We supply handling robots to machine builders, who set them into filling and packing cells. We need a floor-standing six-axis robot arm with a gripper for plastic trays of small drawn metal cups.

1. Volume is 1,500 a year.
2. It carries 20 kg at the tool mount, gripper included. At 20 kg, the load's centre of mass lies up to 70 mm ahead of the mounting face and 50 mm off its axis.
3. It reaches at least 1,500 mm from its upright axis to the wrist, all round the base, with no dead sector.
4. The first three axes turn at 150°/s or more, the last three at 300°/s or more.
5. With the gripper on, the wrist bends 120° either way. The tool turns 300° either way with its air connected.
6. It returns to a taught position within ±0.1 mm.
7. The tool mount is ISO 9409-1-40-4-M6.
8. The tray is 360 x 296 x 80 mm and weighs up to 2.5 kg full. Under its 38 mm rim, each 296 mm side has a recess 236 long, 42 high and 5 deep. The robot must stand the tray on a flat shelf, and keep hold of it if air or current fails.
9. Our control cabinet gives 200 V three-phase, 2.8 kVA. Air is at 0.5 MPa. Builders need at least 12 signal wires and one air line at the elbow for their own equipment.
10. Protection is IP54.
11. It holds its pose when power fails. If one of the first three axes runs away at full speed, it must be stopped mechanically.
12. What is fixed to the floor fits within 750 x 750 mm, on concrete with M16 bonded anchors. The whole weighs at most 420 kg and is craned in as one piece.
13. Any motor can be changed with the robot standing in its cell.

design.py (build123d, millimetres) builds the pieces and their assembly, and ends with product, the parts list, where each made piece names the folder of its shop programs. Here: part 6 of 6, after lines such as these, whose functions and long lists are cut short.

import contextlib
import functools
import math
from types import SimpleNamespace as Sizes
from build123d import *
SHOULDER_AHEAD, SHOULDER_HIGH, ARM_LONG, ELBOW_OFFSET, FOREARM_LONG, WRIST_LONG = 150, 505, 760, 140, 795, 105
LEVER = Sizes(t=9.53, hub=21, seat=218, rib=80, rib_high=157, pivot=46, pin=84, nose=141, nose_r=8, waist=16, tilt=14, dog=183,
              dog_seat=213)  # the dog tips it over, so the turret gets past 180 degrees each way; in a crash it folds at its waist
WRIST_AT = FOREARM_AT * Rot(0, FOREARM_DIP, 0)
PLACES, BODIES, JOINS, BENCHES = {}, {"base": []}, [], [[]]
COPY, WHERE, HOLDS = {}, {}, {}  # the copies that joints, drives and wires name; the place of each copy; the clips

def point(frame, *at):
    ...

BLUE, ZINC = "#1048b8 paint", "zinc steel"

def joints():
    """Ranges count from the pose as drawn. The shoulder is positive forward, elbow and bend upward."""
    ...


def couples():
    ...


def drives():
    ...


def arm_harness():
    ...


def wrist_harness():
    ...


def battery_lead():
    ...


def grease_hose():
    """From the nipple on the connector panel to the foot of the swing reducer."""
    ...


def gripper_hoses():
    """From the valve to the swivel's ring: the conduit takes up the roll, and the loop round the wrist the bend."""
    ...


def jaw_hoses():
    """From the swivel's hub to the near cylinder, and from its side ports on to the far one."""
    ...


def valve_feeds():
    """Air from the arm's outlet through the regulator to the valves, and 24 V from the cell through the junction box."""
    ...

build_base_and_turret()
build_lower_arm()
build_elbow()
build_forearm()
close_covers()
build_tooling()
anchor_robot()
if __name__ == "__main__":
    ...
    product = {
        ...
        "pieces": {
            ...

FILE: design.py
            "Screw M3x6": {"bought": "ISO4762 M3x6", "finish": "blackened steel"},
            "Screw M3x16": {"bought": "ISO4762 M3x16", "finish": "blackened steel"},
            "Screw M4x6": {"bought": "ISO4762 M4x6", "finish": "blackened steel"},
            "Screw M4x10": {"bought": "ISO4762 M4x10", "finish": "blackened steel"},
            "Screw M4x12": {"bought": "ISO4762 M4x12", "finish": "blackened steel"},
            "Screw M4x16": {"bought": "ISO4762 M4x16", "finish": "blackened steel"},
            "Screw M4x45": {"bought": "ISO4762 M4x45", "finish": "blackened steel"},
            "Screw M5x5": {"bought": "ISO4762 M5x5", "finish": "blackened steel"},
            "Screw M5x12": {"bought": "ISO4762 M5x12", "finish": ZINC},
            "Screw M5x16": {"bought": "ISO4762 M5x16", "finish": "blackened steel"},
            "Screw M5x20": {"bought": "ISO4762 M5x20", "finish": "blackened steel"},
            "Screw M5x25": {"bought": "ISO4762 M5x25", "finish": "blackened steel"},
            "Screw M5x35": {"bought": "ISO4762 M5x35", "finish": "blackened steel"},
            "Screw M6x10": {"bought": "ISO4762 M6x10", "finish": "blackened steel"},
            "Screw M6x12": {"bought": "ISO4762 M6x12", "finish": "blackened steel"},
            "Screw M6x20": {"bought": "ISO4762 M6x20", "finish": "blackened steel"},
            "Screw M6x25": {"bought": "ISO4762 M6x25", "finish": "blackened steel"},
            "Screw M6x30": {"bought": "ISO4762 M6x30", "finish": "blackened steel"},
            "Screw M6x35": {"bought": "ISO4762 M6x35", "finish": "blackened steel"},
            "Screw M6x45": {"bought": "ISO4762 M6x45", "finish": "blackened steel"},
            "Screw M6x50": {"bought": "ISO4762 M6x50", "finish": "blackened steel"},
            "Screw M8x25": {"bought": "ISO4762 M8x25", "finish": "blackened steel"},
            "Screw M8x40": {"bought": "ISO4762 M8x40", "finish": "blackened steel"},
            "Screw M8x50": {"bought": "ISO4762 M8x50", "finish": BLUE},
            "Screw M10x45": {"bought": "ISO4762 M10x45", "finish": "blackened steel"},
            "Screw M12x30": {"bought": "ISO4762 M12x30", "finish": "blackened steel"},
            "Screw M12x40": {"bought": "ISO4762 M12x40", "finish": "blackened steel"},
            "Screw M12x60": {"bought": "ISO4762 M12x60", "finish": "blackened steel"},
            "Screw M16x50": {"bought": "ISO4762 M16x50", "finish": "blackened steel"},
        },
        "bodies": BODIES,
        "joins": JOINS,
        "joints": joints(),
        "couples": couples(),
        "stops": [{"joint": "stop lever", "at": at, "between": ["Stop lever-1", "Stop pin-1"]} for at in (0, 2 * LEVER.tilt)],
        "followers": [{"joint": "stop lever", "between": ["Stop lever-1", "Stop pin-2"], "pushed": True}],
        "drives": drives(),
        "harnesses": [arm_harness(), wrist_harness(), battery_lead(), grease_hose(), gripper_hoses(), jaw_hoses(), *valve_feeds()],
        "tools": [{"on": "Tool flange-1", "at": point(WRIST_AT, -WRIST_LONG, 0, 0), "payload_kg": 20}],
        "order": BENCHES[0],
        "show": [{"move": {"shoulder": -8, "elbow": 14, "bend": -22}, "seconds": 1},
                 {"move": {"swing": 100, "shoulder": 35, "elbow": 50, "bend": -15}, "seconds": 1.5},
                 {"move": {"swing": -80, "shoulder": 20, "elbow": 45, "roll": 35, "bend": -20, "twist": -31}, "seconds": 2},
                 {"move": {"swing": 0, "shoulder": 0, "elbow": 0, "roll": 0, "bend": 0, "twist": 0}, "seconds": 1.5}],
        "stands": False,
        "mounted": ["Floor plate-1", *[f"Anchor-{k}" for k in (1, 2, 3, 4)]],
        "spec": {"grams": 363000,  # the arm's 280 kg, the floor plate's 75 kg, and an estimated 8 kg of valves, gripper and tray
                 "volts": 200, "watts": 2800,  # the rating is in volt-amperes
                 "ip": 54,  # a V-ring, grommets and gaskets close the cable rooms
                 "flows": [{"of": "air", "bar": 5, "in": point(WHERE[inlet], 0, 0, 15), "out": point(WHERE[outlet], 0, 0, 10), "bore": 3}
                           for inlet, outlet in zip(COPY["air inlets"], COPY["air outlets"])]},
    }
